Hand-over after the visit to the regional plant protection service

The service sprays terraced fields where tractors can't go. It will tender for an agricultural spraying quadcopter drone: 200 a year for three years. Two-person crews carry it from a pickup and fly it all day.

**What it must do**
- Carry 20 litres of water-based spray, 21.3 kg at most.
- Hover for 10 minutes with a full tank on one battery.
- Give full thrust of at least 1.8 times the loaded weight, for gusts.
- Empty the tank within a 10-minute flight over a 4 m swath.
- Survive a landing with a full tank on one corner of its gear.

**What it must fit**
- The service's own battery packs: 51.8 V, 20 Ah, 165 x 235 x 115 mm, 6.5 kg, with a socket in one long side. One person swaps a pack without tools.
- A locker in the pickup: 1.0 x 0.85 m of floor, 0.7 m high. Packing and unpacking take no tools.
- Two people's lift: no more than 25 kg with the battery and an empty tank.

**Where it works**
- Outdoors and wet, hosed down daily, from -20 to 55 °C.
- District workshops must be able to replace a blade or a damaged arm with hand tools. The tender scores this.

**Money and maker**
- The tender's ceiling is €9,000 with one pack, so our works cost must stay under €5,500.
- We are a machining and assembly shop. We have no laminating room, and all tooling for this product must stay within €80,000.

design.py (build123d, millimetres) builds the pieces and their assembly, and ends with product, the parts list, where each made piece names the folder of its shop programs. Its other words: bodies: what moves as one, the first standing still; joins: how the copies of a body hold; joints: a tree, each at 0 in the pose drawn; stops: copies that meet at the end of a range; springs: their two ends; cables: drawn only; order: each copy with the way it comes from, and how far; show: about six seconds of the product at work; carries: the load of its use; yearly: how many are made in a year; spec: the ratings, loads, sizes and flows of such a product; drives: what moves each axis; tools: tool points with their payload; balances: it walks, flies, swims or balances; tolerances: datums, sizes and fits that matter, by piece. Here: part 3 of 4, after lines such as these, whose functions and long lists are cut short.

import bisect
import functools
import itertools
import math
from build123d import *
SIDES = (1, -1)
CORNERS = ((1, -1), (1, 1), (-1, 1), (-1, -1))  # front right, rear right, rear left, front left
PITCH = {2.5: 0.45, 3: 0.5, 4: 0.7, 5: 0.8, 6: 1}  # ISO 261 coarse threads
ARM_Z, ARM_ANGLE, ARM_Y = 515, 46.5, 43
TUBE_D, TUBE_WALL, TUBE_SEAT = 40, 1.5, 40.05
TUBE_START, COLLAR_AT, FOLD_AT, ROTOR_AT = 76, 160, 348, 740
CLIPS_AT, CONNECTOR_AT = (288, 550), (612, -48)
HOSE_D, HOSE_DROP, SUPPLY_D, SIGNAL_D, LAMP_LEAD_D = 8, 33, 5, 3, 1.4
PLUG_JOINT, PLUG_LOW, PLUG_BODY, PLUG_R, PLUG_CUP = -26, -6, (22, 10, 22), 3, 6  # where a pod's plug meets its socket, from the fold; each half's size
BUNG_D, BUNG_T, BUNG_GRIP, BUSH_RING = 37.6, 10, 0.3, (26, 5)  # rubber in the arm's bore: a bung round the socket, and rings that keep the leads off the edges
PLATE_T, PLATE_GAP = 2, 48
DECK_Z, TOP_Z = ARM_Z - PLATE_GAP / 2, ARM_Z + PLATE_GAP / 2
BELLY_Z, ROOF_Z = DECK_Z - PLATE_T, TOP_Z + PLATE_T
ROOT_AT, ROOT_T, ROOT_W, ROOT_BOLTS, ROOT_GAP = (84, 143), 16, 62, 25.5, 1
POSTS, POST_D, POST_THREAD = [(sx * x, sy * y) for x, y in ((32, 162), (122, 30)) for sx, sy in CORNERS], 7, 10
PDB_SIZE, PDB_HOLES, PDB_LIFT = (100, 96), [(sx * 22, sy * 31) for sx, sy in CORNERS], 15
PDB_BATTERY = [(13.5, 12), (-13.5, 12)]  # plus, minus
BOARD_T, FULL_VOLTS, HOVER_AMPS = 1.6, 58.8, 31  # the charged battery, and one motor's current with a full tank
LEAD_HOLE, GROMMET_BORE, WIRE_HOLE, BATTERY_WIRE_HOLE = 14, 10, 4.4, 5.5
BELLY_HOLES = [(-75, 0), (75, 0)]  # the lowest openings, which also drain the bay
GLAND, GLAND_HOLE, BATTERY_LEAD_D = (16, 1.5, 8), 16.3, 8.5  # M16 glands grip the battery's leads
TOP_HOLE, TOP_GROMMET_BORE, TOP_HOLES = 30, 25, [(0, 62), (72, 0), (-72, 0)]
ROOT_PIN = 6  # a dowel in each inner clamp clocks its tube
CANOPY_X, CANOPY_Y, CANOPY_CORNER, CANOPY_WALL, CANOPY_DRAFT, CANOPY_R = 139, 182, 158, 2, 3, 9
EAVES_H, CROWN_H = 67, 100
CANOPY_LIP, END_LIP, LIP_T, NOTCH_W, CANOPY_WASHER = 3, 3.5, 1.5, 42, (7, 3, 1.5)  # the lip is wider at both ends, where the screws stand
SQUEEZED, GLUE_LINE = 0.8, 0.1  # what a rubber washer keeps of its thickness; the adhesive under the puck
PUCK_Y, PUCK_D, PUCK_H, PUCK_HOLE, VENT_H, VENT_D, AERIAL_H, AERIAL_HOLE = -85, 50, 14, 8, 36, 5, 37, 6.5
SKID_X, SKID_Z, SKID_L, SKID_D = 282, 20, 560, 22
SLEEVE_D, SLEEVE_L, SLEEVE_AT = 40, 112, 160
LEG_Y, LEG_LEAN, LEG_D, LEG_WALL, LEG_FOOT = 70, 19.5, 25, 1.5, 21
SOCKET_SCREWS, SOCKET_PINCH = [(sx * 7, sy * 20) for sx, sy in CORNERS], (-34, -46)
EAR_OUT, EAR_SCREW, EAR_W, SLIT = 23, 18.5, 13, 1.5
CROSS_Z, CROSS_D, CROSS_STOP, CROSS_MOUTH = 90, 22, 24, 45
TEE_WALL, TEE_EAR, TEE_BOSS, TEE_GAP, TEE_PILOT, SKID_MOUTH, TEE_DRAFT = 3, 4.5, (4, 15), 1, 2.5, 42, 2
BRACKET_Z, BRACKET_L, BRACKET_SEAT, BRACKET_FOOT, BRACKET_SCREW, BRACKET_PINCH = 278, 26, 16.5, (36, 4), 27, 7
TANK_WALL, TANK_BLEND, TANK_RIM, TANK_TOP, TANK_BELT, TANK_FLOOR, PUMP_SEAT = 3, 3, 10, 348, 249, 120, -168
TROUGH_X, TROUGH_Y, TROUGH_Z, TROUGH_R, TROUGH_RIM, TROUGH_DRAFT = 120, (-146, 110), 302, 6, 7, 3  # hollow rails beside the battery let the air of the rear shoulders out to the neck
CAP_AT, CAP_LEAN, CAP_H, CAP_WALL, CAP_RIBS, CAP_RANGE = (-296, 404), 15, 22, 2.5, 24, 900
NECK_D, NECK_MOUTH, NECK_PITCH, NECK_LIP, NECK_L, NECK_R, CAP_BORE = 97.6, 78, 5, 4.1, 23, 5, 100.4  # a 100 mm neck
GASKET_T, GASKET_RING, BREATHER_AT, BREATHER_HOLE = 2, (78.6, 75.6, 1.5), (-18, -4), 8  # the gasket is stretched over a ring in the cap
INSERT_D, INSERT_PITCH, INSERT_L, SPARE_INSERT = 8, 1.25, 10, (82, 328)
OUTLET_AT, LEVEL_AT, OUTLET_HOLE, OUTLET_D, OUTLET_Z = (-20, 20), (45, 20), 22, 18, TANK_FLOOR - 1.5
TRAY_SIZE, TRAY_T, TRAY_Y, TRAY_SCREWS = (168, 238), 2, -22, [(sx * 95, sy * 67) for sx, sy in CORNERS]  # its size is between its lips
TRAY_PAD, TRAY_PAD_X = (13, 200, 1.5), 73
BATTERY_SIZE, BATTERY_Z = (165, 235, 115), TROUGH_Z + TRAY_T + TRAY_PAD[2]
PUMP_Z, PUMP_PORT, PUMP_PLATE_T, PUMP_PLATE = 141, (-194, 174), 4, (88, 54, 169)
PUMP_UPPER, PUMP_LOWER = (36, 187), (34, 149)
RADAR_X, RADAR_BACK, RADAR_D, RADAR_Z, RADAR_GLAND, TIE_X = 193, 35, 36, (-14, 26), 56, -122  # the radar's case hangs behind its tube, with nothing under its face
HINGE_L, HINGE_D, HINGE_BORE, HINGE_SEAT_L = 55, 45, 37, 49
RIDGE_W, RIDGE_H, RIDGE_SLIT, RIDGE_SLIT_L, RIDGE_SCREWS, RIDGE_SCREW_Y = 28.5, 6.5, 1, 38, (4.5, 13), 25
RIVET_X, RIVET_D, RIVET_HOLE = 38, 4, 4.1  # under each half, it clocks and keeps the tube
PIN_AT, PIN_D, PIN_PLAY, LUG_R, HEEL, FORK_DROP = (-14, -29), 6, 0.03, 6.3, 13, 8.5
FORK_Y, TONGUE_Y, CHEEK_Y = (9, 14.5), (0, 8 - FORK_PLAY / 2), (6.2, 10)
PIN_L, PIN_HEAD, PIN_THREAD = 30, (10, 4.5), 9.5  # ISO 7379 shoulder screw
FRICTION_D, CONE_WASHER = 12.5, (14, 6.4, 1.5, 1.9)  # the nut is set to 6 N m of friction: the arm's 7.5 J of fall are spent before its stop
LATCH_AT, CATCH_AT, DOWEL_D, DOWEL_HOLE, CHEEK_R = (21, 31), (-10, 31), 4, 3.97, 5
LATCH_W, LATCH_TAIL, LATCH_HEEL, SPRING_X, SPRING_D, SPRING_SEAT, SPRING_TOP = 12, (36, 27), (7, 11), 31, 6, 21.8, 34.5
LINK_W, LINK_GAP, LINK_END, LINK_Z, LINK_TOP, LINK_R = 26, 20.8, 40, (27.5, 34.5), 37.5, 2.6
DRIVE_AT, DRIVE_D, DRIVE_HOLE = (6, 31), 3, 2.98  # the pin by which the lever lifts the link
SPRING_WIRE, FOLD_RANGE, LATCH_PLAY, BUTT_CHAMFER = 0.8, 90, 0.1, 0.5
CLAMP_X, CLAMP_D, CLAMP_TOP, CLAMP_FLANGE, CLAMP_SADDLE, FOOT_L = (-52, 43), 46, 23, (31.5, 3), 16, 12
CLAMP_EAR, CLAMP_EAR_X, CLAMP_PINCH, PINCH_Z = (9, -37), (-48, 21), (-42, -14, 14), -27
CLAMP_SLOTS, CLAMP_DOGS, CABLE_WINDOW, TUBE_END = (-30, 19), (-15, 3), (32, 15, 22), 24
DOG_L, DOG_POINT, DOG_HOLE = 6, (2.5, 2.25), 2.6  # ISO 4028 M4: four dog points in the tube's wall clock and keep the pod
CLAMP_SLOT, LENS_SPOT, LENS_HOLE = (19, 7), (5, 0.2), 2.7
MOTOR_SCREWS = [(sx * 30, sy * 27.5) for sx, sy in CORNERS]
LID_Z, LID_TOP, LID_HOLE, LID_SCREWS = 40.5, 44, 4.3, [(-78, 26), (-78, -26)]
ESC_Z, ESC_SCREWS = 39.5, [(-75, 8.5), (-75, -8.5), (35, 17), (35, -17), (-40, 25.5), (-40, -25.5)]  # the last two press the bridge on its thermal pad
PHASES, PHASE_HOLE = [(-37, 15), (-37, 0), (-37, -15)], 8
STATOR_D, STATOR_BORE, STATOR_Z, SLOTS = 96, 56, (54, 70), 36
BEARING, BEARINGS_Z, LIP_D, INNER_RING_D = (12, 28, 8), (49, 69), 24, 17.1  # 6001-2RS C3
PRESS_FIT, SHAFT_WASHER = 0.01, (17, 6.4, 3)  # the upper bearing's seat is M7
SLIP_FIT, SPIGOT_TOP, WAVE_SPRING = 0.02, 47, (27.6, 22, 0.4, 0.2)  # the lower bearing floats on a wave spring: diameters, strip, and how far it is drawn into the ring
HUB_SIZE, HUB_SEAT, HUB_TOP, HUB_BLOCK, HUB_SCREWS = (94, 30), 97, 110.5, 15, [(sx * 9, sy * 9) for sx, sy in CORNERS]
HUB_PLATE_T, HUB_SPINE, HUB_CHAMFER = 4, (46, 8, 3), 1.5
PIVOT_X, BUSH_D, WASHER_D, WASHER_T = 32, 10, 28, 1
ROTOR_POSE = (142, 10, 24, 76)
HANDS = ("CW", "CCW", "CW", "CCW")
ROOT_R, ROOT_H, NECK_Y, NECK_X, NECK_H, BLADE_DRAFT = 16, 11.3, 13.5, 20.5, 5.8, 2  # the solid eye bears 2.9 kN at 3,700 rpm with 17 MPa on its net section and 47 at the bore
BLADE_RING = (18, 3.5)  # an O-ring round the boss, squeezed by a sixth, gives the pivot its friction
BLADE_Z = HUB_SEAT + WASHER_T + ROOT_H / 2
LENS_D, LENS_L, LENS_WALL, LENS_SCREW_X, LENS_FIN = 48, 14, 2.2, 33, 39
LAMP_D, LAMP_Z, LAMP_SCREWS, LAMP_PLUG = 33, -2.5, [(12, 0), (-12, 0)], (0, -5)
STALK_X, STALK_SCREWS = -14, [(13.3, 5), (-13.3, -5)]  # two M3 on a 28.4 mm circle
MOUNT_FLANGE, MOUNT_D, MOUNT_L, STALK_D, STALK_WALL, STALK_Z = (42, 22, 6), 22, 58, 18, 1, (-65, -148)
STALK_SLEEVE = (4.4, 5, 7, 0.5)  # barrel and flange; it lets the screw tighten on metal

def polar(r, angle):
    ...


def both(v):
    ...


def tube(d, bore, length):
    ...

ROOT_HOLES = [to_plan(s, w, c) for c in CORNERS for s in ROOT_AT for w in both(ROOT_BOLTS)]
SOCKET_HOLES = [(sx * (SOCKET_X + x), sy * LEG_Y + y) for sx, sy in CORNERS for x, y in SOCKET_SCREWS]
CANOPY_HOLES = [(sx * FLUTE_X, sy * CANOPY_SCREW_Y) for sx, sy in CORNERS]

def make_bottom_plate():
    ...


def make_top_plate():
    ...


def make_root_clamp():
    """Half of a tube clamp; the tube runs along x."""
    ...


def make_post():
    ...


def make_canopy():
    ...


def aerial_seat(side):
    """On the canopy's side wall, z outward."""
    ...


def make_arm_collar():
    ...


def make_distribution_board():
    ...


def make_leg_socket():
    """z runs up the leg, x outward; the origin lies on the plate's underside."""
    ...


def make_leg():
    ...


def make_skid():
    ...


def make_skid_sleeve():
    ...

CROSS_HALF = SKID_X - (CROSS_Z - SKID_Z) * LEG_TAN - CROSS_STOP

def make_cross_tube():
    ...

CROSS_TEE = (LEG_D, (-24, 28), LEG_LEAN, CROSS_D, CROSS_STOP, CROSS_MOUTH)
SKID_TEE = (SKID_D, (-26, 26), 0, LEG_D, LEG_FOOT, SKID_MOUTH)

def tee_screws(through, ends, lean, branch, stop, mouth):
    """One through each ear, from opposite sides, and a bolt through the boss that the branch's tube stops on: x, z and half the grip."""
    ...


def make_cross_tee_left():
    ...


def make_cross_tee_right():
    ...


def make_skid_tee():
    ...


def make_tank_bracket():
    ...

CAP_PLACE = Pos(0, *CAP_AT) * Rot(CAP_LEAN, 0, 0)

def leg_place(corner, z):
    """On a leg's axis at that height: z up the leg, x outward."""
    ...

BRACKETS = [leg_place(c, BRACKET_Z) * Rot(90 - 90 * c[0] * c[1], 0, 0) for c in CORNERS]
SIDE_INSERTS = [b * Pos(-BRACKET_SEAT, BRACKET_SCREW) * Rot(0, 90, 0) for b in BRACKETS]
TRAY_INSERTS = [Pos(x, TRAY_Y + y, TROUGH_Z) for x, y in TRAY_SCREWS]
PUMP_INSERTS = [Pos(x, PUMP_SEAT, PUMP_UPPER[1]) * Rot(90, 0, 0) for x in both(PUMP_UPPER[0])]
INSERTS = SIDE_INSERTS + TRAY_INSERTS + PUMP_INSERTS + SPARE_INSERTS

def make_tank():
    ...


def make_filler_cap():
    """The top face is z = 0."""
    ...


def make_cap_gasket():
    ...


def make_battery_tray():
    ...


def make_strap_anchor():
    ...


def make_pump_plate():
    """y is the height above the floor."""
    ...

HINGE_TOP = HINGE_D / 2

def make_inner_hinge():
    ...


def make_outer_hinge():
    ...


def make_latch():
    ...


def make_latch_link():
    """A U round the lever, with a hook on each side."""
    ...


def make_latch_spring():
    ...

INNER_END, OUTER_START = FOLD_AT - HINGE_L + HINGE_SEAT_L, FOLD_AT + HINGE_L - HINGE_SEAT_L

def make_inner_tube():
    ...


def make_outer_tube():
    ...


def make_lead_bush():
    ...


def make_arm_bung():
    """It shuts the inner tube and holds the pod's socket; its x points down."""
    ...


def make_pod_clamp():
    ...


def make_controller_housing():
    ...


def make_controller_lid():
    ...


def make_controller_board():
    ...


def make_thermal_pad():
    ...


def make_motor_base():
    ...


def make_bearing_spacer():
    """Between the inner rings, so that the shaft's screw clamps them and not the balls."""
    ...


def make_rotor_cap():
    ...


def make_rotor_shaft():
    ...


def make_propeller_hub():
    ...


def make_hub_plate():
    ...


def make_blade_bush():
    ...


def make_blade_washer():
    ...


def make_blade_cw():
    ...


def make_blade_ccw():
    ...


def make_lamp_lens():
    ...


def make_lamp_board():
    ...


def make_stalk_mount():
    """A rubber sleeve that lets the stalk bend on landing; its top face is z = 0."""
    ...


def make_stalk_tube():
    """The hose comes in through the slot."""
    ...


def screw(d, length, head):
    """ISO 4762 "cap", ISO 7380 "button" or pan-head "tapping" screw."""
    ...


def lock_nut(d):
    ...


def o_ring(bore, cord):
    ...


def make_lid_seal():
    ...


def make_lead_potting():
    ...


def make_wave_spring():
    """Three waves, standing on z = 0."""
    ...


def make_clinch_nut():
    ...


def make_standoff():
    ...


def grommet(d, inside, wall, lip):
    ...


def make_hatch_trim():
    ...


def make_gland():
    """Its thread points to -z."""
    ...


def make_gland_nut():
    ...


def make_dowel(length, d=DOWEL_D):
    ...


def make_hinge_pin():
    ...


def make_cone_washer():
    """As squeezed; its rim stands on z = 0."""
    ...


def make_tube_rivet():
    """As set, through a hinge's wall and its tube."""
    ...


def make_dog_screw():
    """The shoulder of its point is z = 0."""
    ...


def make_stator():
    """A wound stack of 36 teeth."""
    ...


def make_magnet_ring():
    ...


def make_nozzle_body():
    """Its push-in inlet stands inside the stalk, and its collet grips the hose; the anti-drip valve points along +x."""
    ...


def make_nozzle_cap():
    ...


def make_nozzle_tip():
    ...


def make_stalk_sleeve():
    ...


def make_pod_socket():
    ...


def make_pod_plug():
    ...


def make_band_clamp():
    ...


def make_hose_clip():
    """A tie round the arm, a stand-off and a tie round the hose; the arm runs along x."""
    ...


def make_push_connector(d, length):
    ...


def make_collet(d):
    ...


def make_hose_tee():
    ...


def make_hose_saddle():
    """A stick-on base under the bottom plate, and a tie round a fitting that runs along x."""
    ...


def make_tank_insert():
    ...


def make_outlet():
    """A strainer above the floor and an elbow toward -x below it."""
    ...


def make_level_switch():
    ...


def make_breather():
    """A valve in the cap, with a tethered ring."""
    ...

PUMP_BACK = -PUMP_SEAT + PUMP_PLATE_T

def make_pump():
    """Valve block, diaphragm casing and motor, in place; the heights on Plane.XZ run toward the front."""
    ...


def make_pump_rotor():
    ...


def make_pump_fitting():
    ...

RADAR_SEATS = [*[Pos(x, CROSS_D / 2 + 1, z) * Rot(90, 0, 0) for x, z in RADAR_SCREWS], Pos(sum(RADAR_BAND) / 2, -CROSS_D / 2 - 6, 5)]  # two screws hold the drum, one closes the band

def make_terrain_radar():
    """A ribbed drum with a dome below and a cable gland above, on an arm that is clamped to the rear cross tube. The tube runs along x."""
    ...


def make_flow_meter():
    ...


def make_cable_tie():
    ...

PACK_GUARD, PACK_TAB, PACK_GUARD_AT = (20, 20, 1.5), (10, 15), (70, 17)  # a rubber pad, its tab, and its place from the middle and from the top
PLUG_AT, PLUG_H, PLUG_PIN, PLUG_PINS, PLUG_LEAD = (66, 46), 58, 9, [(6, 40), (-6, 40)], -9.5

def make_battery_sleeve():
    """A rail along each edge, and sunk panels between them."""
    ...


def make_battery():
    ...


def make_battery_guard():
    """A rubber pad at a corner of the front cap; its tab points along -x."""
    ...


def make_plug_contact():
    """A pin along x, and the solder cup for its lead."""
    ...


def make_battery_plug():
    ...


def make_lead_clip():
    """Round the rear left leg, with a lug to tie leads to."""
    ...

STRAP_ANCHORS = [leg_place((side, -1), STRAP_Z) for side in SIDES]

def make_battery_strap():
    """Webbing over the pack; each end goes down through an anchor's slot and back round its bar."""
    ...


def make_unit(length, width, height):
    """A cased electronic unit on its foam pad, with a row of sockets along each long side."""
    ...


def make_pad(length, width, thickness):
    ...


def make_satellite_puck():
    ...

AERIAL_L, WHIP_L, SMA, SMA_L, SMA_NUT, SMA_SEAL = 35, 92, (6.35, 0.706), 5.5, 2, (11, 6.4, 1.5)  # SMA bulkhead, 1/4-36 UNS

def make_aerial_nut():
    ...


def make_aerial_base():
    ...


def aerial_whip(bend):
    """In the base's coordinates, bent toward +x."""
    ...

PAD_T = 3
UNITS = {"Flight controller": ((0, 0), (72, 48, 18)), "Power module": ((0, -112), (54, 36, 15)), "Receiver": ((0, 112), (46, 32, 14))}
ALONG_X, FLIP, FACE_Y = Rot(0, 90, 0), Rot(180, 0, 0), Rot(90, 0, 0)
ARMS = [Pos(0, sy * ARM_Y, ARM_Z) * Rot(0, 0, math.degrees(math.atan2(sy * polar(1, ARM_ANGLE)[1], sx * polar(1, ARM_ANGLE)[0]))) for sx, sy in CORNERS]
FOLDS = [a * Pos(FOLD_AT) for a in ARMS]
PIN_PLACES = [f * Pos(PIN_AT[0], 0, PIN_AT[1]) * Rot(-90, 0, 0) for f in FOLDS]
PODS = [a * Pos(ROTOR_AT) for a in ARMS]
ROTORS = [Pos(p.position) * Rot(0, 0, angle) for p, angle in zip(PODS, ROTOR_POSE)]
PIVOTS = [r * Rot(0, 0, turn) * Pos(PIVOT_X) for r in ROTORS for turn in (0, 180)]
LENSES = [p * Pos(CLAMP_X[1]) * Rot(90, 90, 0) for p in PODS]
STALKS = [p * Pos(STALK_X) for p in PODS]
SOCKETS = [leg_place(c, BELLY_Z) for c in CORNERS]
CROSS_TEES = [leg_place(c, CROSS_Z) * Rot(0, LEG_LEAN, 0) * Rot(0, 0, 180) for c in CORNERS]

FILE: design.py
SKID_TEES = [leg_place(c, SKID_Z) * Location(Plane((0, 0, 0), x_dir=(0, 0, 1), z_dir=(0, -1, 0))) for c in CORNERS]
TEES = [(place, sizes) for places, sizes in ((CROSS_TEES, CROSS_TEE), (SKID_TEES, SKID_TEE)) for place in places]
BOLT_SIDES = [-sx * sy for sx, sy in CORNERS] + [-1] * 4
TEE_SCREWS = [[place * Pos(x, side * half, z) * Rot(-90 * side, 0, 0) for (x, z, half), side in zip(tee_screws(*sizes), (-1, 1, bolt))] for (place, sizes), bolt in zip(TEES, BOLT_SIDES)]
CONNECTORS = [a * Pos(CONNECTOR_AT[0], 0, CONNECTOR_AT[1]) * Rot(0, 107, 0) for a in ARMS]
FITTINGS = [Pos(s * 33, *PUMP_PORT) * Rot(0, s * 90, 0) for s in SIDES]
REDUCER = Pos(104, -188, 168) * Rot(0, 0, 14) * Rot(0, 100, 0)
TEE_Z, TEE_X, TEE_Y, METER_AT = 476, 55, -85, (108, -25, 476)
HOSE_TEES = [Pos(0, TEE_Y, TEE_Z) * Rot(0, 0, 180), Pos(TEE_X, TEE_Y, TEE_Z) * Rot(0, 0, -90), Pos(-TEE_X, TEE_Y, TEE_Z) * Rot(0, 0, 90)]
SADDLES = [*[tee * Pos(12) for tee in HOSE_TEES], Pos(METER_AT) * Pos(-16.5)]
RADAR_PLACE, BATTERY_PLACE = Pos(RADAR_X, LEG_Y, CROSS_Z), Pos(0, TRAY_Y, BATTERY_Z)
PLUG_PLACE = BATTERY_PLACE * Pos(-BATTERY_SIZE[0] / 2, *PLUG_AT)
CANOPY_PLACE = Pos(0, 0, DECK_Z)
AERIALS = [CANOPY_PLACE * aerial_seat(s) * Pos(0, 0, SQUEEZED * SMA_SEAL[2]) for s in SIDES]
PDB_Z = DECK_Z + PDB_LIFT

if __name__ == "__main__":
    cap_screw = functools.cache(lambda d, length: screw(d, length, "cap"))
    button = functools.cache(lambda d, length: screw(d, length, "button"))
    tapping = functools.cache(lambda d, length: screw(d, length, "tapping"))
    each = lambda piece, places, *local: [p * q * piece for p in places for q in local or [Pos()]]
    at = lambda points, z: [Pos(x, y, z) for x, y in points]
    ear = lambda x, heights: [Pos(x, -EAR_W / 2, z) * FACE_Y for z in heights]
    w, l, h = BATTERY_SIZE
    assembly = Compound(children=[
        Pos(0, 0, BELLY_Z) * make_bottom_plate(),  # Bottom plate-1
        Pos(0, 0, TOP_Z) * make_top_plate(),  # Top plate-1
        *each(make_root_clamp(), ARMS, *[Pos(s) * turn for s in ROOT_AT for turn in (FLIP, Pos())]),  # Root clamp
        *each(cap_screw(5, 60), at(ROOT_HOLES, ROOF_Z)),  # Root bolt
        *each(lock_nut(5), at(ROOT_HOLES, BELLY_Z), FLIP),  # Lock nut
        *each(make_post(), at(POSTS, DECK_Z)),  # Post
        *each(button(3, 10), at(POSTS, 0), Pos(0, 0, BELLY_Z) * FLIP, Pos(0, 0, ROOF_Z)),  # Post screw
        *each(grommet(LEAD_HOLE, GROMMET_BORE, PLATE_T, 1.8), at(BELLY_HOLES, BELLY_Z)),  # Grommet
        *each(make_gland(), at(PDB_BATTERY, BELLY_Z), FLIP),  # Lead gland
        *each(make_gland_nut(), at(PDB_BATTERY, DECK_Z)),  # Gland nut
        Pos(0, 0, TOP_Z) * make_hatch_trim(),  # Hatch trim-1
        *each(make_standoff(), at(PDB_HOLES, DECK_Z)),  # Standoff
        *each(grommet(TOP_HOLE, TOP_GROMMET_BORE, PLATE_T, 1.8), at(TOP_HOLES, TOP_Z)),  # Top grommet
        *each(make_clinch_nut(), at(CANOPY_HOLES, BELLY_Z), FLIP),  # Canopy nut
        *each(button(3, 8), at(PDB_HOLES, 0), Pos(0, 0, BELLY_Z) * FLIP, Pos(0, 0, PDB_Z + BOARD_T)),  # Standoff screw
        Pos(0, 0, PDB_Z) * make_distribution_board(),  # Distribution board-1
        Pos(*UNITS["Flight controller"][0], ROOF_Z + PAD_T) * make_unit(*UNITS["Flight controller"][1]),  # Flight controller-1
        Pos(*UNITS["Power module"][0], ROOF_Z + PAD_T) * make_unit(*UNITS["Power module"][1]),  # Power module-1
        Pos(*UNITS["Receiver"][0], ROOF_Z + PAD_T) * make_unit(*UNITS["Receiver"][1]),  # Receiver-1
        *each(make_pad(40, 30, PAD_T), at([p for p, size in UNITS.values()], ROOF_Z)),  # Damping pad
        CANOPY_PLACE * make_canopy(),  # Canopy-1
        *each(tube(*CANOPY_WASHER), at(CANOPY_HOLES, DECK_Z + LIP_T)),  # Canopy washer
        *each(button(3, 8), at(CANOPY_HOLES, DECK_Z + LIP_T + SQUEEZED * CANOPY_WASHER[2])),  # Canopy screw
        Pos(0, PUCK_Y, DECK_Z + CROWN_H + GLUE_LINE) * make_satellite_puck(),  # Satellite puck-1
        *each(make_aerial_base(), AERIALS),  # Antenna base
        *each(tube(*SMA_SEAL), AERIALS, FLIP),  # Antenna seal
        *each(make_aerial_nut(), AERIALS, Pos(0, 0, -SQUEEZED * SMA_SEAL[2] - CANOPY_WALL) * FLIP),  # Antenna nut
        AERIALS[0] * aerial_whip(96),  # Right antenna whip-1
        AERIALS[1] * Rot(0, 0, 45) * aerial_whip(50),  # Left antenna whip-1
        *each(make_leg_socket(), SOCKETS),  # Leg socket
        *each(button(4, 10), at(SOCKET_HOLES, DECK_Z)),  # Socket screw
        *each(cap_screw(3, 12), SOCKETS, *ear(-EAR_SCREW, SOCKET_PINCH)),  # Socket pinch screw
        *each(make_leg(), [leg_place(c, SKID_Z) for c in CORNERS], Pos(0, 0, LEG_FOOT)),  # Leg
        *each(make_tank_bracket(), BRACKETS),  # Tank bracket
        *each(cap_screw(3, 12), BRACKETS, *ear(EAR_SCREW, both(BRACKET_PINCH))),  # Bracket pinch screw
        *each(button(5, 12), SIDE_INSERTS, Pos(0, 0, BRACKET_FOOT[1])),  # Tank screw
        *each(make_cross_tee_left(), CROSS_TEES),  # Cross tee left
        *each(make_cross_tee_right(), CROSS_TEES),  # Cross tee right
        *each(make_skid_tee(), SKID_TEES, Pos(), FLIP),  # Skid tee
        *each(tapping(2.9, 13), [p for screws in TEE_SCREWS for p in screws[:2]]),  # Tee screw
        *each(cap_screw(3, 35), [screws[2] for screws in TEE_SCREWS]),  # Tee bolt
        *each(lock_nut(3), [screws[2] for screws in TEE_SCREWS], Pos(0, 0, -2 * TEE_BOSS[1]) * FLIP),  # Tee nut
        *each(make_cross_tube(), [Pos(-CROSS_HALF, y, CROSS_Z) * ALONG_X for y in both(LEG_Y)]),  # Cross tube
        *each(make_skid(), [Pos(s * SKID_X, 0, SKID_Z) * Rot(0, -s * LEG_LEAN, 0) * FACE_Y for s in SIDES]),  # Skid
        *each(make_skid_sleeve(), [Pos(sx * SKID_X, sy * SLEEVE_AT, SKID_Z) * Rot(-90 * sy, 0, 0) for sx, sy in CORNERS]),  # Skid sleeve
        Pos() * make_tank(),  # Tank-1
        *each(make_tank_insert(), INSERTS),  # Tank insert
        CAP_PLACE * make_filler_cap(),  # Filler cap-1
        CAP_PLACE * Pos(0, 0, -CAP_WALL - GASKET_T) * make_cap_gasket(),  # Cap gasket-1
        CAP_PLACE * Pos(*BREATHER_AT, -0.5) * make_breather(),  # Breather valve-1
        *each(grommet(OUTLET_HOLE, OUTLET_D - 0.8, TANK_WALL, 0.7), at([OUTLET_AT, LEVEL_AT], TANK_FLOOR)),  # Tank grommet
        Pos(*OUTLET_AT, OUTLET_Z) * make_outlet(),  # Outlet strainer-1
        Pos(*LEVEL_AT, OUTLET_Z) * make_level_switch(),  # Level switch-1
        Pos(0, TRAY_Y, TROUGH_Z) * make_battery_tray(),  # Battery tray-1
        *each(button(5, 10), TRAY_INSERTS, Pos(0, 0, TRAY_T)),  # Tray screw
        *each(make_pad(*TRAY_PAD), at([(x, TRAY_Y) for x in both(TRAY_PAD_X)], TROUGH_Z + TRAY_T)),  # Tray pad
        BATTERY_PLACE * make_battery(),  # Battery-1
        BATTERY_PLACE * make_battery_sleeve(),  # Battery sleeve-1
        *each(make_battery_guard(), [BATTERY_PLACE * Pos(sx * PACK_GUARD_AT[0], -l / 2, h / 2 + sz * (h / 2 - PACK_GUARD_AT[1])) * FACE_Y * Rot(0, 0, 90 - 90 * sx) for sx, sz in CORNERS]),  # Battery corner
        PLUG_PLACE * make_battery_plug(),  # Battery plug-1
        *each(make_plug_contact(), [PLUG_PLACE * Pos(0, y, z) for y, z in PLUG_PINS]),  # Plug contact
        Pos() * make_battery_strap(),  # Battery strap-1
        *each(make_strap_anchor(), STRAP_ANCHORS),  # Strap anchor
        *each(cap_screw(3, 12), STRAP_ANCHORS, *ear(EAR_SCREW, [0])),  # Anchor pinch screw
        leg_place(CORNERS[2], 378) * make_lead_clip(),  # Lead clip-1
        Pos(0, PUMP_SEAT) * FACE_Y * make_pump_plate(),  # Pump plate-1

        *each(button(5, 10), PUMP_INSERTS, Pos(0, 0, PUMP_PLATE_T)),  # Pump plate screw
        Pos() * make_pump(),  # Pump-1
        Pos() * make_pump_rotor(),  # Pump rotor-1
        *each(button(4, 8), [Pos(x, -PUMP_BACK - 4, PUMP_LOWER[1]) * FACE_Y for x in both(PUMP_LOWER[0])]),  # Pump screw
        *each(make_pump_fitting(), FITTINGS),  # Pump fitting
        *each(make_collet(12), FITTINGS, Pos(0, 0, 23)),  # Pump fitting collet
        REDUCER * make_push_connector(12, 42),  # Hose reducer-1
        Pos(METER_AT) * make_flow_meter(),  # Flow meter-1
        RADAR_PLACE * make_terrain_radar(),  # Terrain radar-1
        *each(screw(3, 8, "cap"), [RADAR_PLACE * seat for seat in RADAR_SEATS]),  # Radar screw
        Pos(TIE_X, -LEG_Y, CROSS_Z) * make_cable_tie(),  # Cable tie-1
        *each(make_hose_tee(), HOSE_TEES),  # Hose tee
        *each(make_hose_saddle(), SADDLES),  # Hose saddle
        *each(make_inner_tube(), ARMS, Pos(TUBE_START) * ALONG_X),  # Inner tube
        *each(make_dowel(ROOT_PIN), ARMS, Pos(ROOT_AT[0], 0, -PLATE_GAP / 2)),  # Root pin
        *each(make_arm_collar(), ARMS, Pos(COLLAR_AT) * ALONG_X),  # Arm collar
        *each(make_inner_hinge(), FOLDS),  # Inner hinge
        *each(make_outer_hinge(), FOLDS),  # Outer hinge
        *each(cap_screw(3, 12), FOLDS, *[Pos(way * (HINGE_L - x), y, RIDGE_H) for way in (-1, 1) for x in RIDGE_SCREWS for y in both(RIDGE_SCREW_Y)]),  # Hinge pinch screw
        *each(make_tube_rivet(), FOLDS, *[Pos(x, 0, -HINGE_TOP) * FLIP for x in both(RIVET_X)]),  # Tube rivet
        *each(make_hinge_pin(), PIN_PLACES, Pos(0, 0, FORK_Y[1] + CONE_WASHER[3])),  # Hinge pin
        *each(make_cone_washer(), PIN_PLACES, Pos(0, 0, FORK_Y[1])),  # Hinge spring washer
        *each(tube(FRICTION_D, PIN_D + 0.1, FORK_Y[0] - TONGUE_Y[1]), PIN_PLACES, Pos(0, 0, TONGUE_Y[1]), Pos(0, 0, -FORK_Y[0])),  # Friction washer
        *each(tube(10, 5.3, 1), PIN_PLACES, Pos(0, 0, -FORK_Y[1] - 1)),  # Hinge washer
        *each(lock_nut(5), PIN_PLACES, Pos(0, 0, -FORK_Y[1] - 1) * FLIP),  # Hinge nut
        *each(make_latch(), FOLDS),  # Latch
        *each(make_latch_link(), FOLDS),  # Latch link
        *each(make_dowel(LINK_W, DRIVE_D), FOLDS, Pos(DRIVE_AT[0], LINK_W / 2, DRIVE_AT[1]) * FACE_Y),  # Link pin
        *each(make_dowel(LINK_W + 2), FOLDS, Pos(LATCH_AT[0], LINK_W / 2 + 1, LATCH_AT[1]) * FACE_Y),  # Latch pin
        *each(make_dowel(LINK_W + 2), FOLDS, Pos(CATCH_AT[0], LINK_W / 2 + 1, CATCH_AT[1]) * FACE_Y),  # Catch pin
        *each(make_latch_spring(), FOLDS, Pos(SPRING_X, 0, SPRING_SEAT)),  # Latch spring
        *each(make_outer_tube(), ARMS, Pos(OUTER_START) * ALONG_X),  # Outer tube
        *each(make_lead_bush(), ARMS, Pos(TUBE_START) * ALONG_X, Pos(FOLD_AT + BUTT_CHAMFER) * ALONG_X),  # Lead bush
        *each(make_arm_bung(), FOLDS, Pos(PLUG_JOINT + 1.5 - BUNG_T) * ALONG_X),  # Arm bung
        *each(make_pod_socket(), FOLDS, Pos(PLUG_JOINT, 0, PLUG_LOW)),  # Pod socket
        *each(make_pod_plug(), FOLDS, Pos(PLUG_JOINT, 0, PLUG_LOW)),  # Pod plug
        *each(make_hose_clip(), ARMS, *[Pos(s) for s in CLIPS_AT]),  # Hose clip
        *each(make_push_connector(HOSE_D, 34), CONNECTORS),  # Hose connector
        *each(make_collet(HOSE_D), CONNECTORS, Pos(0, 0, 17), Pos(0, 0, -21)),  # Connector collet
        *each(make_pod_clamp(), PODS),  # Pod clamp
        *each(cap_screw(4, 16), PODS, *[Pos(x, -CLAMP_EAR[0], PINCH_Z) * FACE_Y for x in CLAMP_PINCH]),  # Pod pinch screw
        *each(make_dog_screw(), PODS, *[Pos(x, -s * TUBE_D / 2) * Rot(90 * s, 0, 0) for s in SIDES for x in CLAMP_DOGS]),  # Pod dog screw
        *each(make_controller_housing(), PODS),  # Controller housing
        *each(make_controller_lid(), PODS),  # Controller lid
        *each(button(3, 10), PODS, *at(LID_SCREWS, LID_TOP)),  # Lid screw
        *each(make_controller_board(), PODS, Pos(0, 0, ESC_Z) * FLIP),  # Controller board
        *each(make_thermal_pad(), PODS),  # Thermal pad
        *each(tube(PHASE_HOLE + 0.6, 4, LID_TOP - LID_Z - 0.5), PODS, *at(PHASES, LID_Z)),  # Phase seal
        *each(make_lid_seal(), PODS),  # Lid seal
        *each(make_lead_potting(), PODS),  # Lead potting
        *each(cap_screw(2.5, 5), PODS, *[p * FLIP for p in at(ESC_SCREWS, ESC_Z - BOARD_T)]),  # Board screw
        *each(make_motor_base(), PODS),  # Motor base
        *each(cap_screw(4, 30), PODS, *[p * FLIP for p in at(MOTOR_SCREWS, CLAMP_TOP - CLAMP_FLANGE[1])]),  # Motor screw
        *each(make_stator(), PODS),  # Stator
        *each(tube(BEARING[1], INNER_RING_D + 0.1, BEARING[2]), PODS, *[Pos(0, 0, z) for z in BEARINGS_Z]),  # Bearing outer ring
        *each(tube(INNER_RING_D, BEARING[0], BEARING[2]), ROTORS, *[Pos(0, 0, z) for z in BEARINGS_Z]),  # Bearing inner ring
        *each(make_bearing_spacer(), ROTORS, Pos(0, 0, BEARINGS_Z[0] + BEARING[2])),  # Bearing spacer
        *each(make_wave_spring(), PODS, Pos(0, 0, SPIGOT_TOP)),  # Wave spring
        *each(make_magnet_ring(), ROTORS),  # Magnet ring
        *each(make_rotor_cap(), ROTORS),  # Rotor cap
        *each(make_rotor_shaft(), ROTORS),  # Rotor shaft
        *each(tube(*SHAFT_WASHER), ROTORS, Pos(0, 0, BEARINGS_Z[0]) * FLIP),  # Shaft washer
        *each(button(6, 12), ROTORS, Pos(0, 0, BEARINGS_Z[0] - SHAFT_WASHER[2]) * FLIP),  # Shaft screw
        *each(make_propeller_hub(), ROTORS),  # Propeller hub
        *each(make_hub_plate(), ROTORS),  # Hub plate
        *each(button(4, 30), ROTORS, *at(HUB_SCREWS, HUB_TOP + HUB_PLATE_T)),  # Hub screw
        *each(button(6, 25), PIVOTS, Pos(0, 0, HUB_TOP + HUB_PLATE_T)),  # Blade bolt
        *each(make_blade_bush(), PIVOTS, Pos(0, 0, HUB_SEAT)),  # Blade bush
        *each(make_blade_washer(), PIVOTS, Pos(0, 0, HUB_SEAT), Pos(0, 0, HUB_TOP - WASHER_T)),  # Blade washer
        *each(make_blade_cw(), [p for k, p in enumerate(PIVOTS) if HANDS[k // 2] == "CW"], Pos(0, 0, BLADE_Z)),  # Blade CW
        *each(make_blade_ccw(), [p for k, p in enumerate(PIVOTS) if HANDS[k // 2] == "CCW"], Pos(0, 0, BLADE_Z)),  # Blade CCW
        *each(o_ring(*BLADE_RING), PIVOTS, Pos(0, 0, BLADE_Z + (NECK_H + BLADE_RING[1]) / 2)),  # Blade ring
        *each(make_lamp_lens(), LENSES),  # Lamp lens
        *each(make_lamp_board(), LENSES, Pos(0, 0, LAMP_Z - BOARD_T)),  # Lamp board
        *each(tapping(2.2, 6.5), LENSES, *[p * FLIP for p in at(LAMP_SCREWS, LAMP_Z - BOARD_T)]),  # Lamp screw
        *each(cap_screw(2.5, 5), PODS, *[Pos(LENS_SCREW_X, -s * (CLAMP_D / 2 - LENS_SPOT[1])) * Rot(90 * s, 0, 0) for s in SIDES]),  # Lens screw
        *each(make_stalk_mount(), STALKS, Pos(0, 0, CLAMP_EAR[1])),  # Stalk mount
        *each(make_stalk_sleeve(), STALKS, *at(STALK_SCREWS, CLAMP_EAR[1])),  # Stalk sleeve
        *each(button(3, 12), STALKS, *[p * FLIP for p in at(STALK_SCREWS, CLAMP_EAR[1] - STALK_SLEEVE[1] - STALK_SLEEVE[3])]),  # Stalk screw
        *each(make_stalk_tube(), STALKS),  # Stalk tube
        *each(make_nozzle_body(), STALKS),  # Nozzle body
        *each(make_band_clamp(), STALKS, Pos(0, 0, STALK_Z[1] + 1)),  # Band clamp
        *each(make_nozzle_tip(), STALKS),  # Nozzle tip
        *each(make_nozzle_cap(), STALKS),  # Nozzle cap
    ])


# ---------------------------------------------------------------- product

ARM_NAMES = ("front right", "rear right", "rear left", "front left")
ARMS_OF = range(4)
ABOVE, BELOW = [0, 0, 1], [0, 0, -1]
tail = (LATCH_TAIL[0] - LATCH_AT[0], LATCH_AT[1] - LATCH_TAIL[1])
LATCH_OPEN = round(math.degrees(math.asin((LATCH_AT[1] - HINGE_TOP) / math.hypot(*tail)) - math.atan2(tail[1], tail[0])), 1)
horn = (PIVOT_X - HUB_BLOCK + 2, HUB_SIZE[1] / 2 - 2)
BLADE_SWING = math.floor(180 - math.degrees(math.atan2(horn[1], horn[0]) + math.asin(ROOT_R / math.hypot(*horn))))
HEADINGS = [math.degrees(math.atan2(sy * polar(1, ARM_ANGLE)[1], sx * polar(1, ARM_ANGLE)[0])) for sx, sy in CORNERS]
CROSSWISE = [round((heading + 90 - pose) % 360, 1) for heading, pose in zip(HEADINGS, ROTOR_POSE)]  # the rotor's turn that lays its hub across the arm


def point(place, x=0, y=0, z=0):
    return [round(v, 3) for v in (place * Pos(x, y, z)).position]


def way(place, x, y, z):
    return [round(v, 5) for v in ((place * Pos(x, y, z)).position - place.position).normalized()]


def of(k, name, count=1):
    """The k-th set of copies of a piece."""
    return [f"{name}-{k * count + i + 1}" for i in range(count)]


def one(k, name):
    return f"{name}-{k + 1}"


def blades(k):
    return of(k // 2, f"Blade {HANDS[k]}", 2)


def made(name, material, finish, **more):
    return {name: {"folder": name.lower().replace(" ", "_"), "material": material, "finish": finish, **more}}


def bought(name, what, finish=None, material=None, grams=None, **more):
    return {name: {"bought": what, **{key: v for key, v in (("finish", finish), ("material", material), ("grams", grams)) if v}, **more}}


def thread(d, pitch, start, end, male=False):
    return {"male": male, "d": d, "pitch": pitch, "from": start, "to": end}


ALU, BLACK, SILVER, NYLON = "aluminium 6061-T6", "#1d1e20 anodised aluminium", "aluminium", "PA6-GF30"
STEEL, PLASTIC, CARBON = "stainless steel", "black plastic", "#2b2c2e plastic"
BATTERY = "hard-cased smart lithium battery 14S 51.8 V 20 Ah, with handle, protection and thermistor"
PLUG = "anti-spark battery plug 60 V 200 A, 400 A peak"
RADAR = "terrain radar 24 GHz 5 V 1.5 W, with screw clamp for 22 mm tube"
MOTOR = "frameless outrunner motor 9616, 110 rpm/V, 36 slots and 42 magnets, 58.8 V 4800 W"
PUMP = "diaphragm pump with brushless motor and controller, 58.8 V 60 W, 8 L/min, 0.5 MPa"
NOZZLE, ANTENNA, CONNECTOR, FITTING = "spray nozzle with 8 mm push-in inlet, anti-drip valve, quick cap and 110 degree fan tip", "swivel whip antenna 2.4 GHz, SMA bulkhead", "push-in straight connector 8 mm", "push-in fitting 12 mm, brass"

pieces = {
    **made("Bottom plate", ALU, BLACK), **made("Top plate", ALU, BLACK), **made("Root clamp", ALU, BLACK), **made("Post", ALU, BLACK),
    **made("Canopy", "ASA", "#eef0f7 plastic"), **made("Arm collar", "rubber EPDM", "black rubber"),
    **made("Distribution board", "FR4", "green plastic"), **made("Controller board", "FR4", "green plastic"), **made("Lamp board", "FR4", "#f4f4f4 plastic"),
    **made("Leg socket", ALU, BLACK), **made("Leg", ALU, BLACK), **made("Skid", ALU, BLACK), **made("Tank bracket", "aluminium 6063-T6", BLACK),
    **made("Cross tee left", NYLON, PLASTIC), **made("Cross tee right", NYLON, PLASTIC), **made("Skid tee", NYLON, PLASTIC), **made("Skid sleeve", "foam", "#29292b rubber"),
    **made("Tank", "HDPE", "#e6e5df plastic"), **made("Filler cap", "PP", "#1874cd plastic"),
    **made("Cap gasket", "rubber EPDM", "black rubber"), **made("Battery tray", "aluminium 5052-H32", BLACK), **made("Strap anchor", ALU, BLACK), **made("Pump plate", ALU, BLACK),
    **made("Inner tube", ALU, BLACK), **made("Inner hinge", ALU, BLACK), **made("Outer hinge", ALU, BLACK), **made("Latch", "aluminium 7075-T6", BLACK),
    **made("Latch link", "aluminium 7075-T6", BLACK), **made("Latch spring", "stainless steel 304", STEEL), **made("Lead bush", "rubber EPDM", "black rubber"), **made("Arm bung", "rubber EPDM", "black rubber"),
    **made("Pod clamp", ALU, SILVER), **made("Controller housing", ALU, SILVER), **made("Controller lid", ALU, SILVER),
    **made("Motor base", ALU, SILVER), **made("Bearing spacer", ALU, SILVER), **made("Rotor cap", ALU, SILVER), **made("Rotor shaft", "stainless steel 303", STEEL),
    **made("Propeller hub", ALU, SILVER), **made("Hub plate", ALU, SILVER), **made("Blade bush", "stainless steel 303", STEEL), **made("Blade washer", "acetal (POM)", PLASTIC),
    **made("Blade CW", NYLON, "#54565e plastic"), **made("Blade CCW", NYLON, "#54565e plastic"),
    **made("Lamp lens", "PC", "#b4eeb8 plastic"), **made("Stalk mount", "rubber EPDM", "black rubber"), **made("Stalk tube", ALU, BLACK),
    **bought("Root bolt", "ISO4762 M5x60", STEEL), **bought("Lock nut", "ISO7040 M5", STEEL), **bought("Post screw", "ISO7380 M3x10 with thread lock", STEEL),
    **bought("Standoff screw", "ISO7380 M3x8", STEEL), **bought("Canopy screw", "ISO7380 M3x8", STEEL), **bought("Socket screw", "ISO7380 M4x10 with thread lock", STEEL),
    **bought("Socket pinch screw", "ISO4762 M3x12 with thread lock", STEEL), **bought("Bracket pinch screw", "ISO4762 M3x12 with thread lock", STEEL), **bought("Hinge pinch screw", "ISO4762 M3x12 with thread lock", STEEL),
    **bought("Tank screw", "ISO7380 M5x12 with thread lock", STEEL), **bought("Tray screw", "ISO7380 M5x10 with thread lock", STEEL), **bought("Pump plate screw", "ISO7380 M5x10 with thread lock", STEEL),
    **bought("Pump screw", "ISO7380 M4x8 with thread lock", STEEL), **bought("Tee screw", "TAPPING 2.9x13", STEEL), **bought("Tee bolt", "ISO4762 M3x35", STEEL), **bought("Tee nut", "ISO10511 M3", STEEL),
    **bought("Pod pinch screw", "ISO4762 M4x16 with thread lock", "blackened steel"), **bought("Lid screw", "ISO7380 M3x10 with thread lock", STEEL), **bought("Board screw", "ISO4762 M2.5x5 with thread lock", STEEL),
    **bought("Motor screw", "ISO4762 M4x30 with thread lock", STEEL), **bought("Shaft screw", "ISO7380 M6x12 with thread lock", STEEL), **bought("Shaft washer", "DIN6340 heavy washer M6, hardened stainless", STEEL, "stainless steel 420", 4.5),
    **bought("Hub screw", "ISO7380 M4x30 with thread lock", STEEL), **bought("Blade bolt", "ISO7380 M6x25 with thread lock", STEEL), **bought("Lamp screw", "TAPPING 2.2x6.5", STEEL),
    **bought("Lens screw", "ISO4762 M2.5x5 with nylon patch", STEEL), **bought("Stalk screw", "ISO7380 M3x12 with thread lock", STEEL),
    **bought("Root pin", "ISO2338 4x6", STEEL), **bought("Latch pin", "ISO2338 4x28", STEEL), **bought("Catch pin", "ISO2338 4x28", STEEL), **bought("Link pin", "ISO2338 3x26", STEEL),
    **bought("Hinge pin", "ISO7379 shoulder screw 6 x 30, M5, hardened stainless", STEEL, "stainless steel 420", 10, threads=[thread(5, PITCH[5], [0, 0, -PIN_L], [0, 0, -PIN_L - PIN_THREAD], True)]),
    **bought("Hinge spring washer", "DIN6796 conical spring washer M6", "blackened steel", "stainless spring steel 301", 1.4), **bought("Hinge washer", "ISO7089 M5", "blackened steel"),
    **bought("Friction washer", "phenolic fabric washer 6.1 x 12.5 x 1, ground to +-0.02", PLASTIC, "phenolic laminate", 0.1), **bought("Hinge nut", "ISO7040 M5", "blackened steel"),
    **bought("Tube rivet", "closed-end blind rivet 4 x 9.5, stainless", "blackened steel", "stainless steel 304", 1.2, set=True),
    **bought("Pod dog screw", "ISO4028 dog-point set screw M4 x 6 with thread lock", "blackened steel", "stainless steel 304", 0.4, threads=[thread(4, PITCH[4], [0, 0, DOG_L - DOG_POINT[1]], [0, 0, 0], True)]),
    **bought("Blade ring", "ORING 18x3.5", "black rubber", "rubber EPDM"), **bought("Canopy nut", "CLINCH M3", STEEL),
    **bought("Bearing outer ring", "BEARING 6001"), **bought("Bearing inner ring", "BEARING 6001"),  # sealed, with C3 clearance for their fits
    **bought("Wave spring", "wave spring for a 28 mm bearing, 3.2 free, 70 N at 2", STEEL, "stainless spring steel 301", 0.7, flexible=True),
    **bought("Lid seal", "silicone O-ring cord 1.2, joined to a loop", "red rubber", "silicone", 0.5), **bought("Lead potting", "silicone potting compound, neutral cure", "black rubber", "silicone", 1.6),
    **bought("Stator", MOTOR, "copper", "electrical steel M270-35A", 460), **bought("Magnet ring", MOTOR, "black paint", "mild steel S235", 185),
    **bought("Thermal pad", "self-adhesive silicone thermal pad 60 x 44 x 1.25, 3 W/mK", "#8fa6c4 rubber", "silicone", 7),
    **bought("Outer tube", "roll-wrapped carbon fibre tube 40 x 37, ground to h9, cut to length and drilled", CARBON, "carbon fibre", 115),
    **bought("Cross tube", "roll-wrapped carbon fibre tube 22 x 19, cut to length", CARBON, "carbon fibre", 71),
    **bought("Grommet", "open grommet for a 14 mm hole", "black rubber", "rubber EPDM", 1), **bought("Canopy washer", "rubber washer 3 x 7 x 1.5", "black rubber", "rubber EPDM", 0.1),
    **bought("Top grommet", "open grommet for a 30 mm hole", "black rubber", "rubber EPDM", 2), **bought("Phase seal", "wire seal 4 mm for an 8 mm hole", "black rubber", "silicone", 0.2),
    **bought("Hatch trim", "rubber edge trim for 2 mm sheet, cut to length", "black rubber", "rubber EPDM", 4),
    **bought("Lead gland", "cable gland M16 x 1.5 for 5 to 10 mm", PLASTIC, "PA6", 5, threads=[thread(*GLAND[:2], [0, 0, 0], [0, 0, -GLAND[2]], True)]),
    **bought("Gland nut", "lock nut for a cable gland M16 x 1.5", PLASTIC, "PA6", 1, threads=[thread(*GLAND[:2], [0, 0, 0], [0, 0, 4])]),
    **bought("Tank grommet", "tank grommet for a 22 mm hole", "black rubber", "rubber EPDM", 2),
    **bought("Standoff", "nylon hexagon standoff M3 x 15", PLASTIC, "PA6", 0.4, threads=[thread(3, PITCH[3], [0, 0, 0], [0, 0, PDB_LIFT])]),
    **bought("Flight controller", "agricultural flight controller 5 V 3 W, three inertial units and two barometers", "#3a3d42 paint", "ABS", 85),
    **bought("Power module", "power module 58.8 V to 5 V 3 A, with voltage sense and fuse", "#3a3d42 paint", "ABS", 45),
    **bought("Receiver", "radio receiver and data link 2.4 GHz, 5 V 2 W", PLASTIC, "ABS", 30),
    **bought("Damping pad", "self-adhesive damping pad 40 x 30 x 3", "grey rubber", "foam", 1),
    **bought("Satellite puck", "satellite antenna and compass puck 5 V 0.5 W", "#f4f4f4 plastic", "ASA", 35),
    **bought("Antenna base", ANTENNA, PLASTIC, "ABS", 8, threads=[thread(*SMA, [0, 0, 0], [0, 0, -SMA_L], True)]),
    **bought("Antenna seal", "rubber washer 6.4 x 11 x 1.5", "black rubber", "rubber EPDM", 0.1),
    **bought("Antenna nut", "SMA bulkhead nut 1/4-36", "brass", "brass C360", 0.4, threads=[thread(*SMA, [0, 0, 0], [0, 0, SMA_NUT])]),
    **bought("Right antenna whip", ANTENNA, PLASTIC, "TPE", 7), **bought("Left antenna whip", ANTENNA, PLASTIC, "TPE", 7),
    **bought("Tank insert", "self-tapping insert for plastics M5, 8 x 10", "brass", "brass C360", 2.2,
             threads=[thread(5, PITCH[5], [0, 0, 0], [0, 0, -INSERT_L]), thread(INSERT_D, -INSERT_PITCH, [0, 0, 0], [0, 0, -INSERT_L], True)]),
    **bought("Breather valve", "tank breather valve with tether", "#f4f4f4 plastic", "silicone", 3),
    **bought("Outlet strainer", "push-in tank outlet with 50 mesh strainer and 12 mm elbow", PLASTIC, "PP", 12),
    **bought("Level switch", "push-in float level switch, 5 V", PLASTIC, "PP", 10),
    **bought("Battery", BATTERY, "#dfe1ee plastic", "PC", 6100), **bought("Battery corner", BATTERY, "#85878b rubber", "TPE", 1),
    **bought("Battery sleeve", BATTERY, "#a9aeb6 plastic", "PC", 396),
    **bought("Battery plug", PLUG, PLASTIC, "PA6", 50), **bought("Plug contact", PLUG, "brass", "brass C360", 20),
    **bought("Battery strap", "webbing strap 20 mm with cam buckle", "black fabric", "fabric", 25), **bought("Anchor pinch screw", "ISO4762 M3x12 with thread lock", STEEL),
    **bought("Tray pad", "self-adhesive rubber strip 200 x 13 x 1.5", "black rubber", "rubber EPDM", 4), **bought("Lead clip", "cable clip for 25 mm tube", PLASTIC, "PA6", 8),
    **bought("Pump", PUMP, "#26272a plastic", "PA6-GF30", 560, threads=[thread(13, 1.337, [s * 33, *PUMP_PORT], [s * 23, *PUMP_PORT]) for s in SIDES]),
    **bought("Pump rotor", PUMP, STEEL, "stainless steel 304", 130),
    **bought("Pump fitting", FITTING, "brass", "brass C360", 32, threads=[thread(13, 1.337, [0, 0, 0], [0, 0, -8], True)]),  # G1/4
    **bought("Pump fitting collet", FITTING, "#1f4fbf plastic", "acetal (POM)", 1),
    **bought("Hose reducer", "push-in reducer 12 to 8 mm", PLASTIC, "acetal (POM)", 9), **bought("Hose tee", "push-in tee 8 mm", PLASTIC, "acetal (POM)", 8),
    **bought("Flow meter", "pulse flow meter 0.2 to 8 L/min, 5 V", PLASTIC, "acetal (POM)", 25),
    **bought("Terrain radar", RADAR, PLASTIC, "ASA", 80, threads=[thread(3, PITCH[3], point(seat), point(seat, z=-10)) for seat in RADAR_SEATS]), **bought("Radar screw", "ISO4762 M3x8 with nylon patch", STEEL),
    **bought("Cable tie", "cable tie 4 mm", PLASTIC, "PA6", 1), **bought("Hose clip", "cable ties with a stand-off, for an 8 mm hose", PLASTIC, "PA6", 2),
    **bought("Hose saddle", "self-adhesive cable tie base with its tie", PLASTIC, "PA6", 1.5),
    **bought("Pod socket", "keyed socket 60 V 60 A, 120 A peak, with signal contacts, IP67", "#e8c21a plastic", "PA6", 8),
    **bought("Pod plug", "keyed plug 60 V 60 A, 120 A peak, with signal contacts, IP67", "#e8c21a plastic", "PA6", 8),
    **bought("Hose connector", CONNECTOR, PLASTIC, "acetal (POM)", 4), **bought("Connector collet", CONNECTOR, "#1f4fbf plastic", "acetal (POM)", 0.5),
    **bought("Nozzle body", NOZZLE, PLASTIC, "acetal (POM)", 32), **bought("Nozzle cap", NOZZLE, "#1c3fae plastic", "acetal (POM)", 7), **bought("Nozzle tip", NOZZLE, "#1c3fae plastic", "acetal (POM)", 1),
    **bought("Stalk sleeve", "flanged spacer 3.2 x 4.4 x 5", STEEL, "stainless steel 304", 0.4), **bought("Band clamp", "worm-drive hose clamp 16 to 25 mm", STEEL, "stainless steel 304", 9),
}

bodies, joints, stops, springs, drives = {"frame": ["Bottom plate-1"]}, [], [], [], []
joins = [
    *[[one(k, "Grommet"), "Bottom plate-1", "snap"] for k in range(len(BELLY_HOLES))],
    *[[one(k, "Top grommet"), "Top plate-1", "snap"] for k in range(len(TOP_HOLES))], ["Hatch trim-1", "Top plate-1", "snap"],
    *[[one(k, "Canopy nut"), "Bottom plate-1", "press"] for k in range(4)],  # clinched: the plate flows into a groove in the nut's shank
    *[[one(k, "Damping pad"), other, "glue"] for k, unit in enumerate(UNITS) for other in ("Top plate-1", f"{unit}-1")],
    *[[one(k, "Tank grommet"), "Tank-1", "snap"] for k in range(2)],
    ["Satellite puck-1", "Canopy-1", "glue"], ["Outlet strainer-1", "Tank grommet-1", "snap"], ["Level switch-1", "Tank grommet-2", "snap"],
    ["Breather valve-1", "Filler cap-1", "snap"], ["Cap gasket-1", "Filler cap-1", "press"],
    ["Strap anchor-1", "Leg-1", "clamp"], ["Strap anchor-2", "Leg-4", "clamp"], *[["Battery strap-1", held, "tie"] for held in ("Strap anchor-1", "Strap anchor-2", "Battery sleeve-1")],  # looped through the slots and drawn tight by its buckle
    *[join for k in range(2) for join in ([one(k, "Tray pad"), "Battery tray-1", "glue"], ["Battery-1", one(k, "Tray pad"), "rests"])],
    *[join for k, held in enumerate([*of(0, "Hose tee", 3), "Flow meter-1"]) for join in ([one(k, "Hose saddle"), "Bottom plate-1", "glue"], [one(k, "Hose saddle"), held, "tie"])],
    *[[one(k, "Plug contact"), "Battery-1", "press"] for k in range(2)],  # the pins slide into sprung sockets and are pulled out by hand
    *[[c, "Battery-1", "glue"] for c in ("Battery sleeve-1", *of(0, "Battery corner", 4))],  # they come on the pack
    ["Lead clip-1", "Leg-3", "clamp"], ["Terrain radar-1", "Cross tube-2", "clamp"], ["Cable tie-1", "Cross tube-1", "tie"],
]
for k, (name, (sx, sy)) in enumerate(zip(ARM_NAMES, CORNERS)):
    arm, rotor, latch, fold = f"{name} arm", f"{name} rotor", f"{name} latch", FOLDS[k]
    leg, skid, cross = one(k, "Leg"), one(sx < 0, "Skid"), one(sy > 0, "Cross tube")
    bodies[arm] = [c for piece, count in (
        ("Outer hinge", 1), ("Latch pin", 1), ("Latch spring", 1), ("Outer tube", 1), ("Hose connector", 1), ("Connector collet", 2), ("Pod clamp", 1), ("Pod pinch screw", 3), ("Pod dog screw", 4),
        ("Controller housing", 1), ("Controller lid", 1), ("Lid screw", 2), ("Controller board", 1), ("Thermal pad", 1), ("Phase seal", 3), ("Board screw", len(ESC_SCREWS)), ("Motor base", 1), ("Motor screw", 4),
        ("Lid seal", 1), ("Lead potting", 1), ("Stator", 1), ("Bearing outer ring", 2), ("Wave spring", 1), ("Lamp lens", 1), ("Lamp board", 1), ("Lamp screw", 2), ("Lens screw", 2), ("Stalk mount", 1),
        ("Stalk sleeve", 2), ("Stalk screw", 2), ("Stalk tube", 1), ("Nozzle body", 1), ("Band clamp", 1), ("Nozzle tip", 1), ("Nozzle cap", 1)) for c in of(k, piece, count)]
    bodies[arm] += of(k, "Hinge pinch screw", 8)[4:] + [of(k, piece, 2)[1] for piece in ("Hose clip", "Tube rivet", "Lead bush")]
    bodies[latch] = [one(k, piece) for piece in ("Latch", "Latch link", "Link pin")]
    bodies[rotor] = [c for piece, count in (
        ("Bearing inner ring", 2), ("Bearing spacer", 1), ("Magnet ring", 1), ("Rotor cap", 1), ("Rotor shaft", 1), ("Shaft washer", 1), ("Shaft screw", 1), ("Propeller hub", 1),
        ("Hub plate", 1), ("Hub screw", 4), ("Blade bolt", 2), ("Blade bush", 2), ("Blade ring", 2), ("Blade washer", 4)) for c in of(k, piece, count)]
    joints += [
        {"name": f"{name} fold", "type": "hinge", "on": "frame", "moves": arm, "at": point(fold, PIN_AT[0], 0, PIN_AT[1]), "axis": way(fold, 0, 1, 0), "range": [0, FOLD_RANGE],
         "after": {latch: LATCH_OPEN, rotor: CROSSWISE[k], f"{name} blade 1": 90, f"{name} blade 2": -90}, "holds_by": [one(k, "Latch link"), one(k, "Catch pin")]},
        {"name": latch, "type": "hinge", "on": arm, "moves": latch, "at": point(fold, LATCH_AT[0], 0, LATCH_AT[1]), "axis": way(fold, 0, 1, 0), "range": [0, LATCH_OPEN]},
        {"name": rotor, "type": "hinge", "on": arm, "moves": rotor, "at": point(PODS[k], z=sum(STATOR_Z) / 2), "axis": ABOVE}]
    stops += [{"joint": f"{name} fold", "at": angle, "between": [one(k, "Outer hinge"), one(k, "Inner hinge")]} for angle in (0, FOLD_RANGE)]
    stops += [{"joint": latch, "at": angle, "between": [one(k, "Latch"), one(k, "Outer hinge")]} for angle in (0, LATCH_OPEN)]
    springs.append({"copy": one(k, "Latch spring"), "from": [arm, point(fold, SPRING_X, 0, SPRING_SEAT)], "to": [latch, point(fold, SPRING_X, 0, SPRING_TOP)]})
    drives.append({"joint": rotor, "by": [one(k, "Stator"), one(k, "Magnet ring")], "rated": 4.6, "peak": 10, "speed": 3700 * 6})  # a full tank hovers near the rated torque; the peak lifts twice that weight
    for i, copy in enumerate(blades(k)):
        label = f"{name} blade {i + 1}"
        bodies[label] = [copy]
        joints.append({"name": label, "type": "hinge", "on": rotor, "moves": label, "at": point(PIVOTS[2 * k + i], z=BLADE_Z), "axis": ABOVE,
                       "range": list(both(BLADE_SWING)), "holds_by": [copy, one(2 * k + i, "Blade ring")]})
        stops += [{"joint": label, "at": angle, "between": [copy, one(k, "Propeller hub")]} for angle in both(BLADE_SWING)]
    joins += [
        *[[c, one(k, "Inner tube"), "clamp"] for c in (*of(k, "Root clamp", 4), one(k, "Inner hinge"))],
        *[[c, one(k, "Outer tube"), "clamp"] for c in (one(k, "Outer hinge"), one(k, "Pod clamp"))],
        *[[c, one(k, held), "tie"] for c, held in zip(of(k, "Hose clip", 2), ("Inner tube", "Outer tube"))],
        *[[one(k, c), leg, "clamp"] for c in ("Leg socket", "Tank bracket")], [one(k, "Skid sleeve"), skid, "press"],
        *[[one(k, f"Cross tee {hand}"), held, "clamp"] for hand in ("left", "right") for held in (leg, cross)],
        *[[c, held, "clamp"] for c in of(k, "Skid tee", 2) for held in (leg, skid)],
        *[[c, one(k, f"{half} {piece}"), "stake"] for c, half in zip(of(k, "Tube rivet", 2), ("Inner", "Outer")) for piece in ("hinge", "tube")],
        *[[c, one(k, held), "press"] for c, held in zip(of(k, "Lead bush", 2), ("Inner tube", "Outer hinge"))], [one(k, "Root pin"), of(k, "Root clamp", 4)[0], "press"],
        [one(k, "Arm bung"), one(k, "Inner tube"), "press"], [one(k, "Pod socket"), one(k, "Arm bung"), "press"],
        [one(k, "Pod plug"), one(k, "Pod socket"), "press"],  # the pins slide into sprung contacts; with the arm folded, the plug's tail lies open in the hinge
        [one(k, "Arm collar"), one(k, "Inner tube"), "press"], [one(k, "Latch pin"), one(k, "Outer hinge"), "press"], [one(k, "Catch pin"), one(k, "Inner hinge"), "press"],
        *[[one(k, "Link pin"), one(k, held), "press"] for held in ("Latch", "Latch link")],
        [one(k, "Stator"), one(k, "Motor base"), "glue"], [one(k, "Magnet ring"), one(k, "Rotor cap"), "glue"], [one(k, "Rotor shaft"), one(k, "Rotor cap"), "press"],
        [of(k, "Bearing outer ring", 2)[1], one(k, "Motor base"), "press"], *[[c, one(k, "Rotor shaft"), "press"] for c in of(k, "Bearing inner ring", 2)],  # the shaft's k6 seat is drawn at its nominal size
        [one(k, "Lead potting"), one(k, "Controller housing"), "glue"],
        [one(k, "Stalk tube"), one(k, "Stalk mount"), "press"], [one(k, "Band clamp"), one(k, "Nozzle body"), "clamp"],
        [one(k, "Nozzle body"), one(k, "Stalk tube"), "press"],  # the band clamp draws the body's slit collar shut on the tube
        [one(k, "Thermal pad"), one(k, "Controller lid"), "glue"], *[[c, one(k, "Controller lid"), "press"] for c in of(k, "Phase seal", 3)]]
bodies["pump shaft"], bodies["cap"] = ["Pump rotor-1"], ["Filler cap-1", "Cap gasket-1", "Breather valve-1"]
joints += [{"name": "pump", "type": "hinge", "on": "frame", "moves": "pump shaft", "at": [0, -150, PUMP_Z], "axis": [0, 1, 0]},
           {"name": "filler cap", "type": "screw", "on": "frame", "moves": "cap", "at": point(CAP_PLACE), "axis": way(CAP_PLACE, 0, 0, 1), "pitch": NECK_PITCH,
            "range": [0, CAP_RANGE], "comes_out": True, "holds_by": ["Cap gasket-1", "Tank-1"]}]
drives.append({"joint": "pump", "by": ["Pump-1", "Pump rotor-1"], "rated": 0.15, "peak": 0.3, "speed": 3500 * 6})


def put(copies, direction=None, travel=None, **more):
    return {"put": [copies] if isinstance(copies, str) else copies, **({"from": direction, "travel": travel} if direction else {}), **more}


def group(name, *steps):
    return {"group": name, "steps": list(steps)}


def all_of(name, count):
    return of(0, name, count)


def leg_steps(k, *names):
    return [put(one(k, name), way(SOCKETS[k], 0, 0, -1), travel) for name, travel in names]
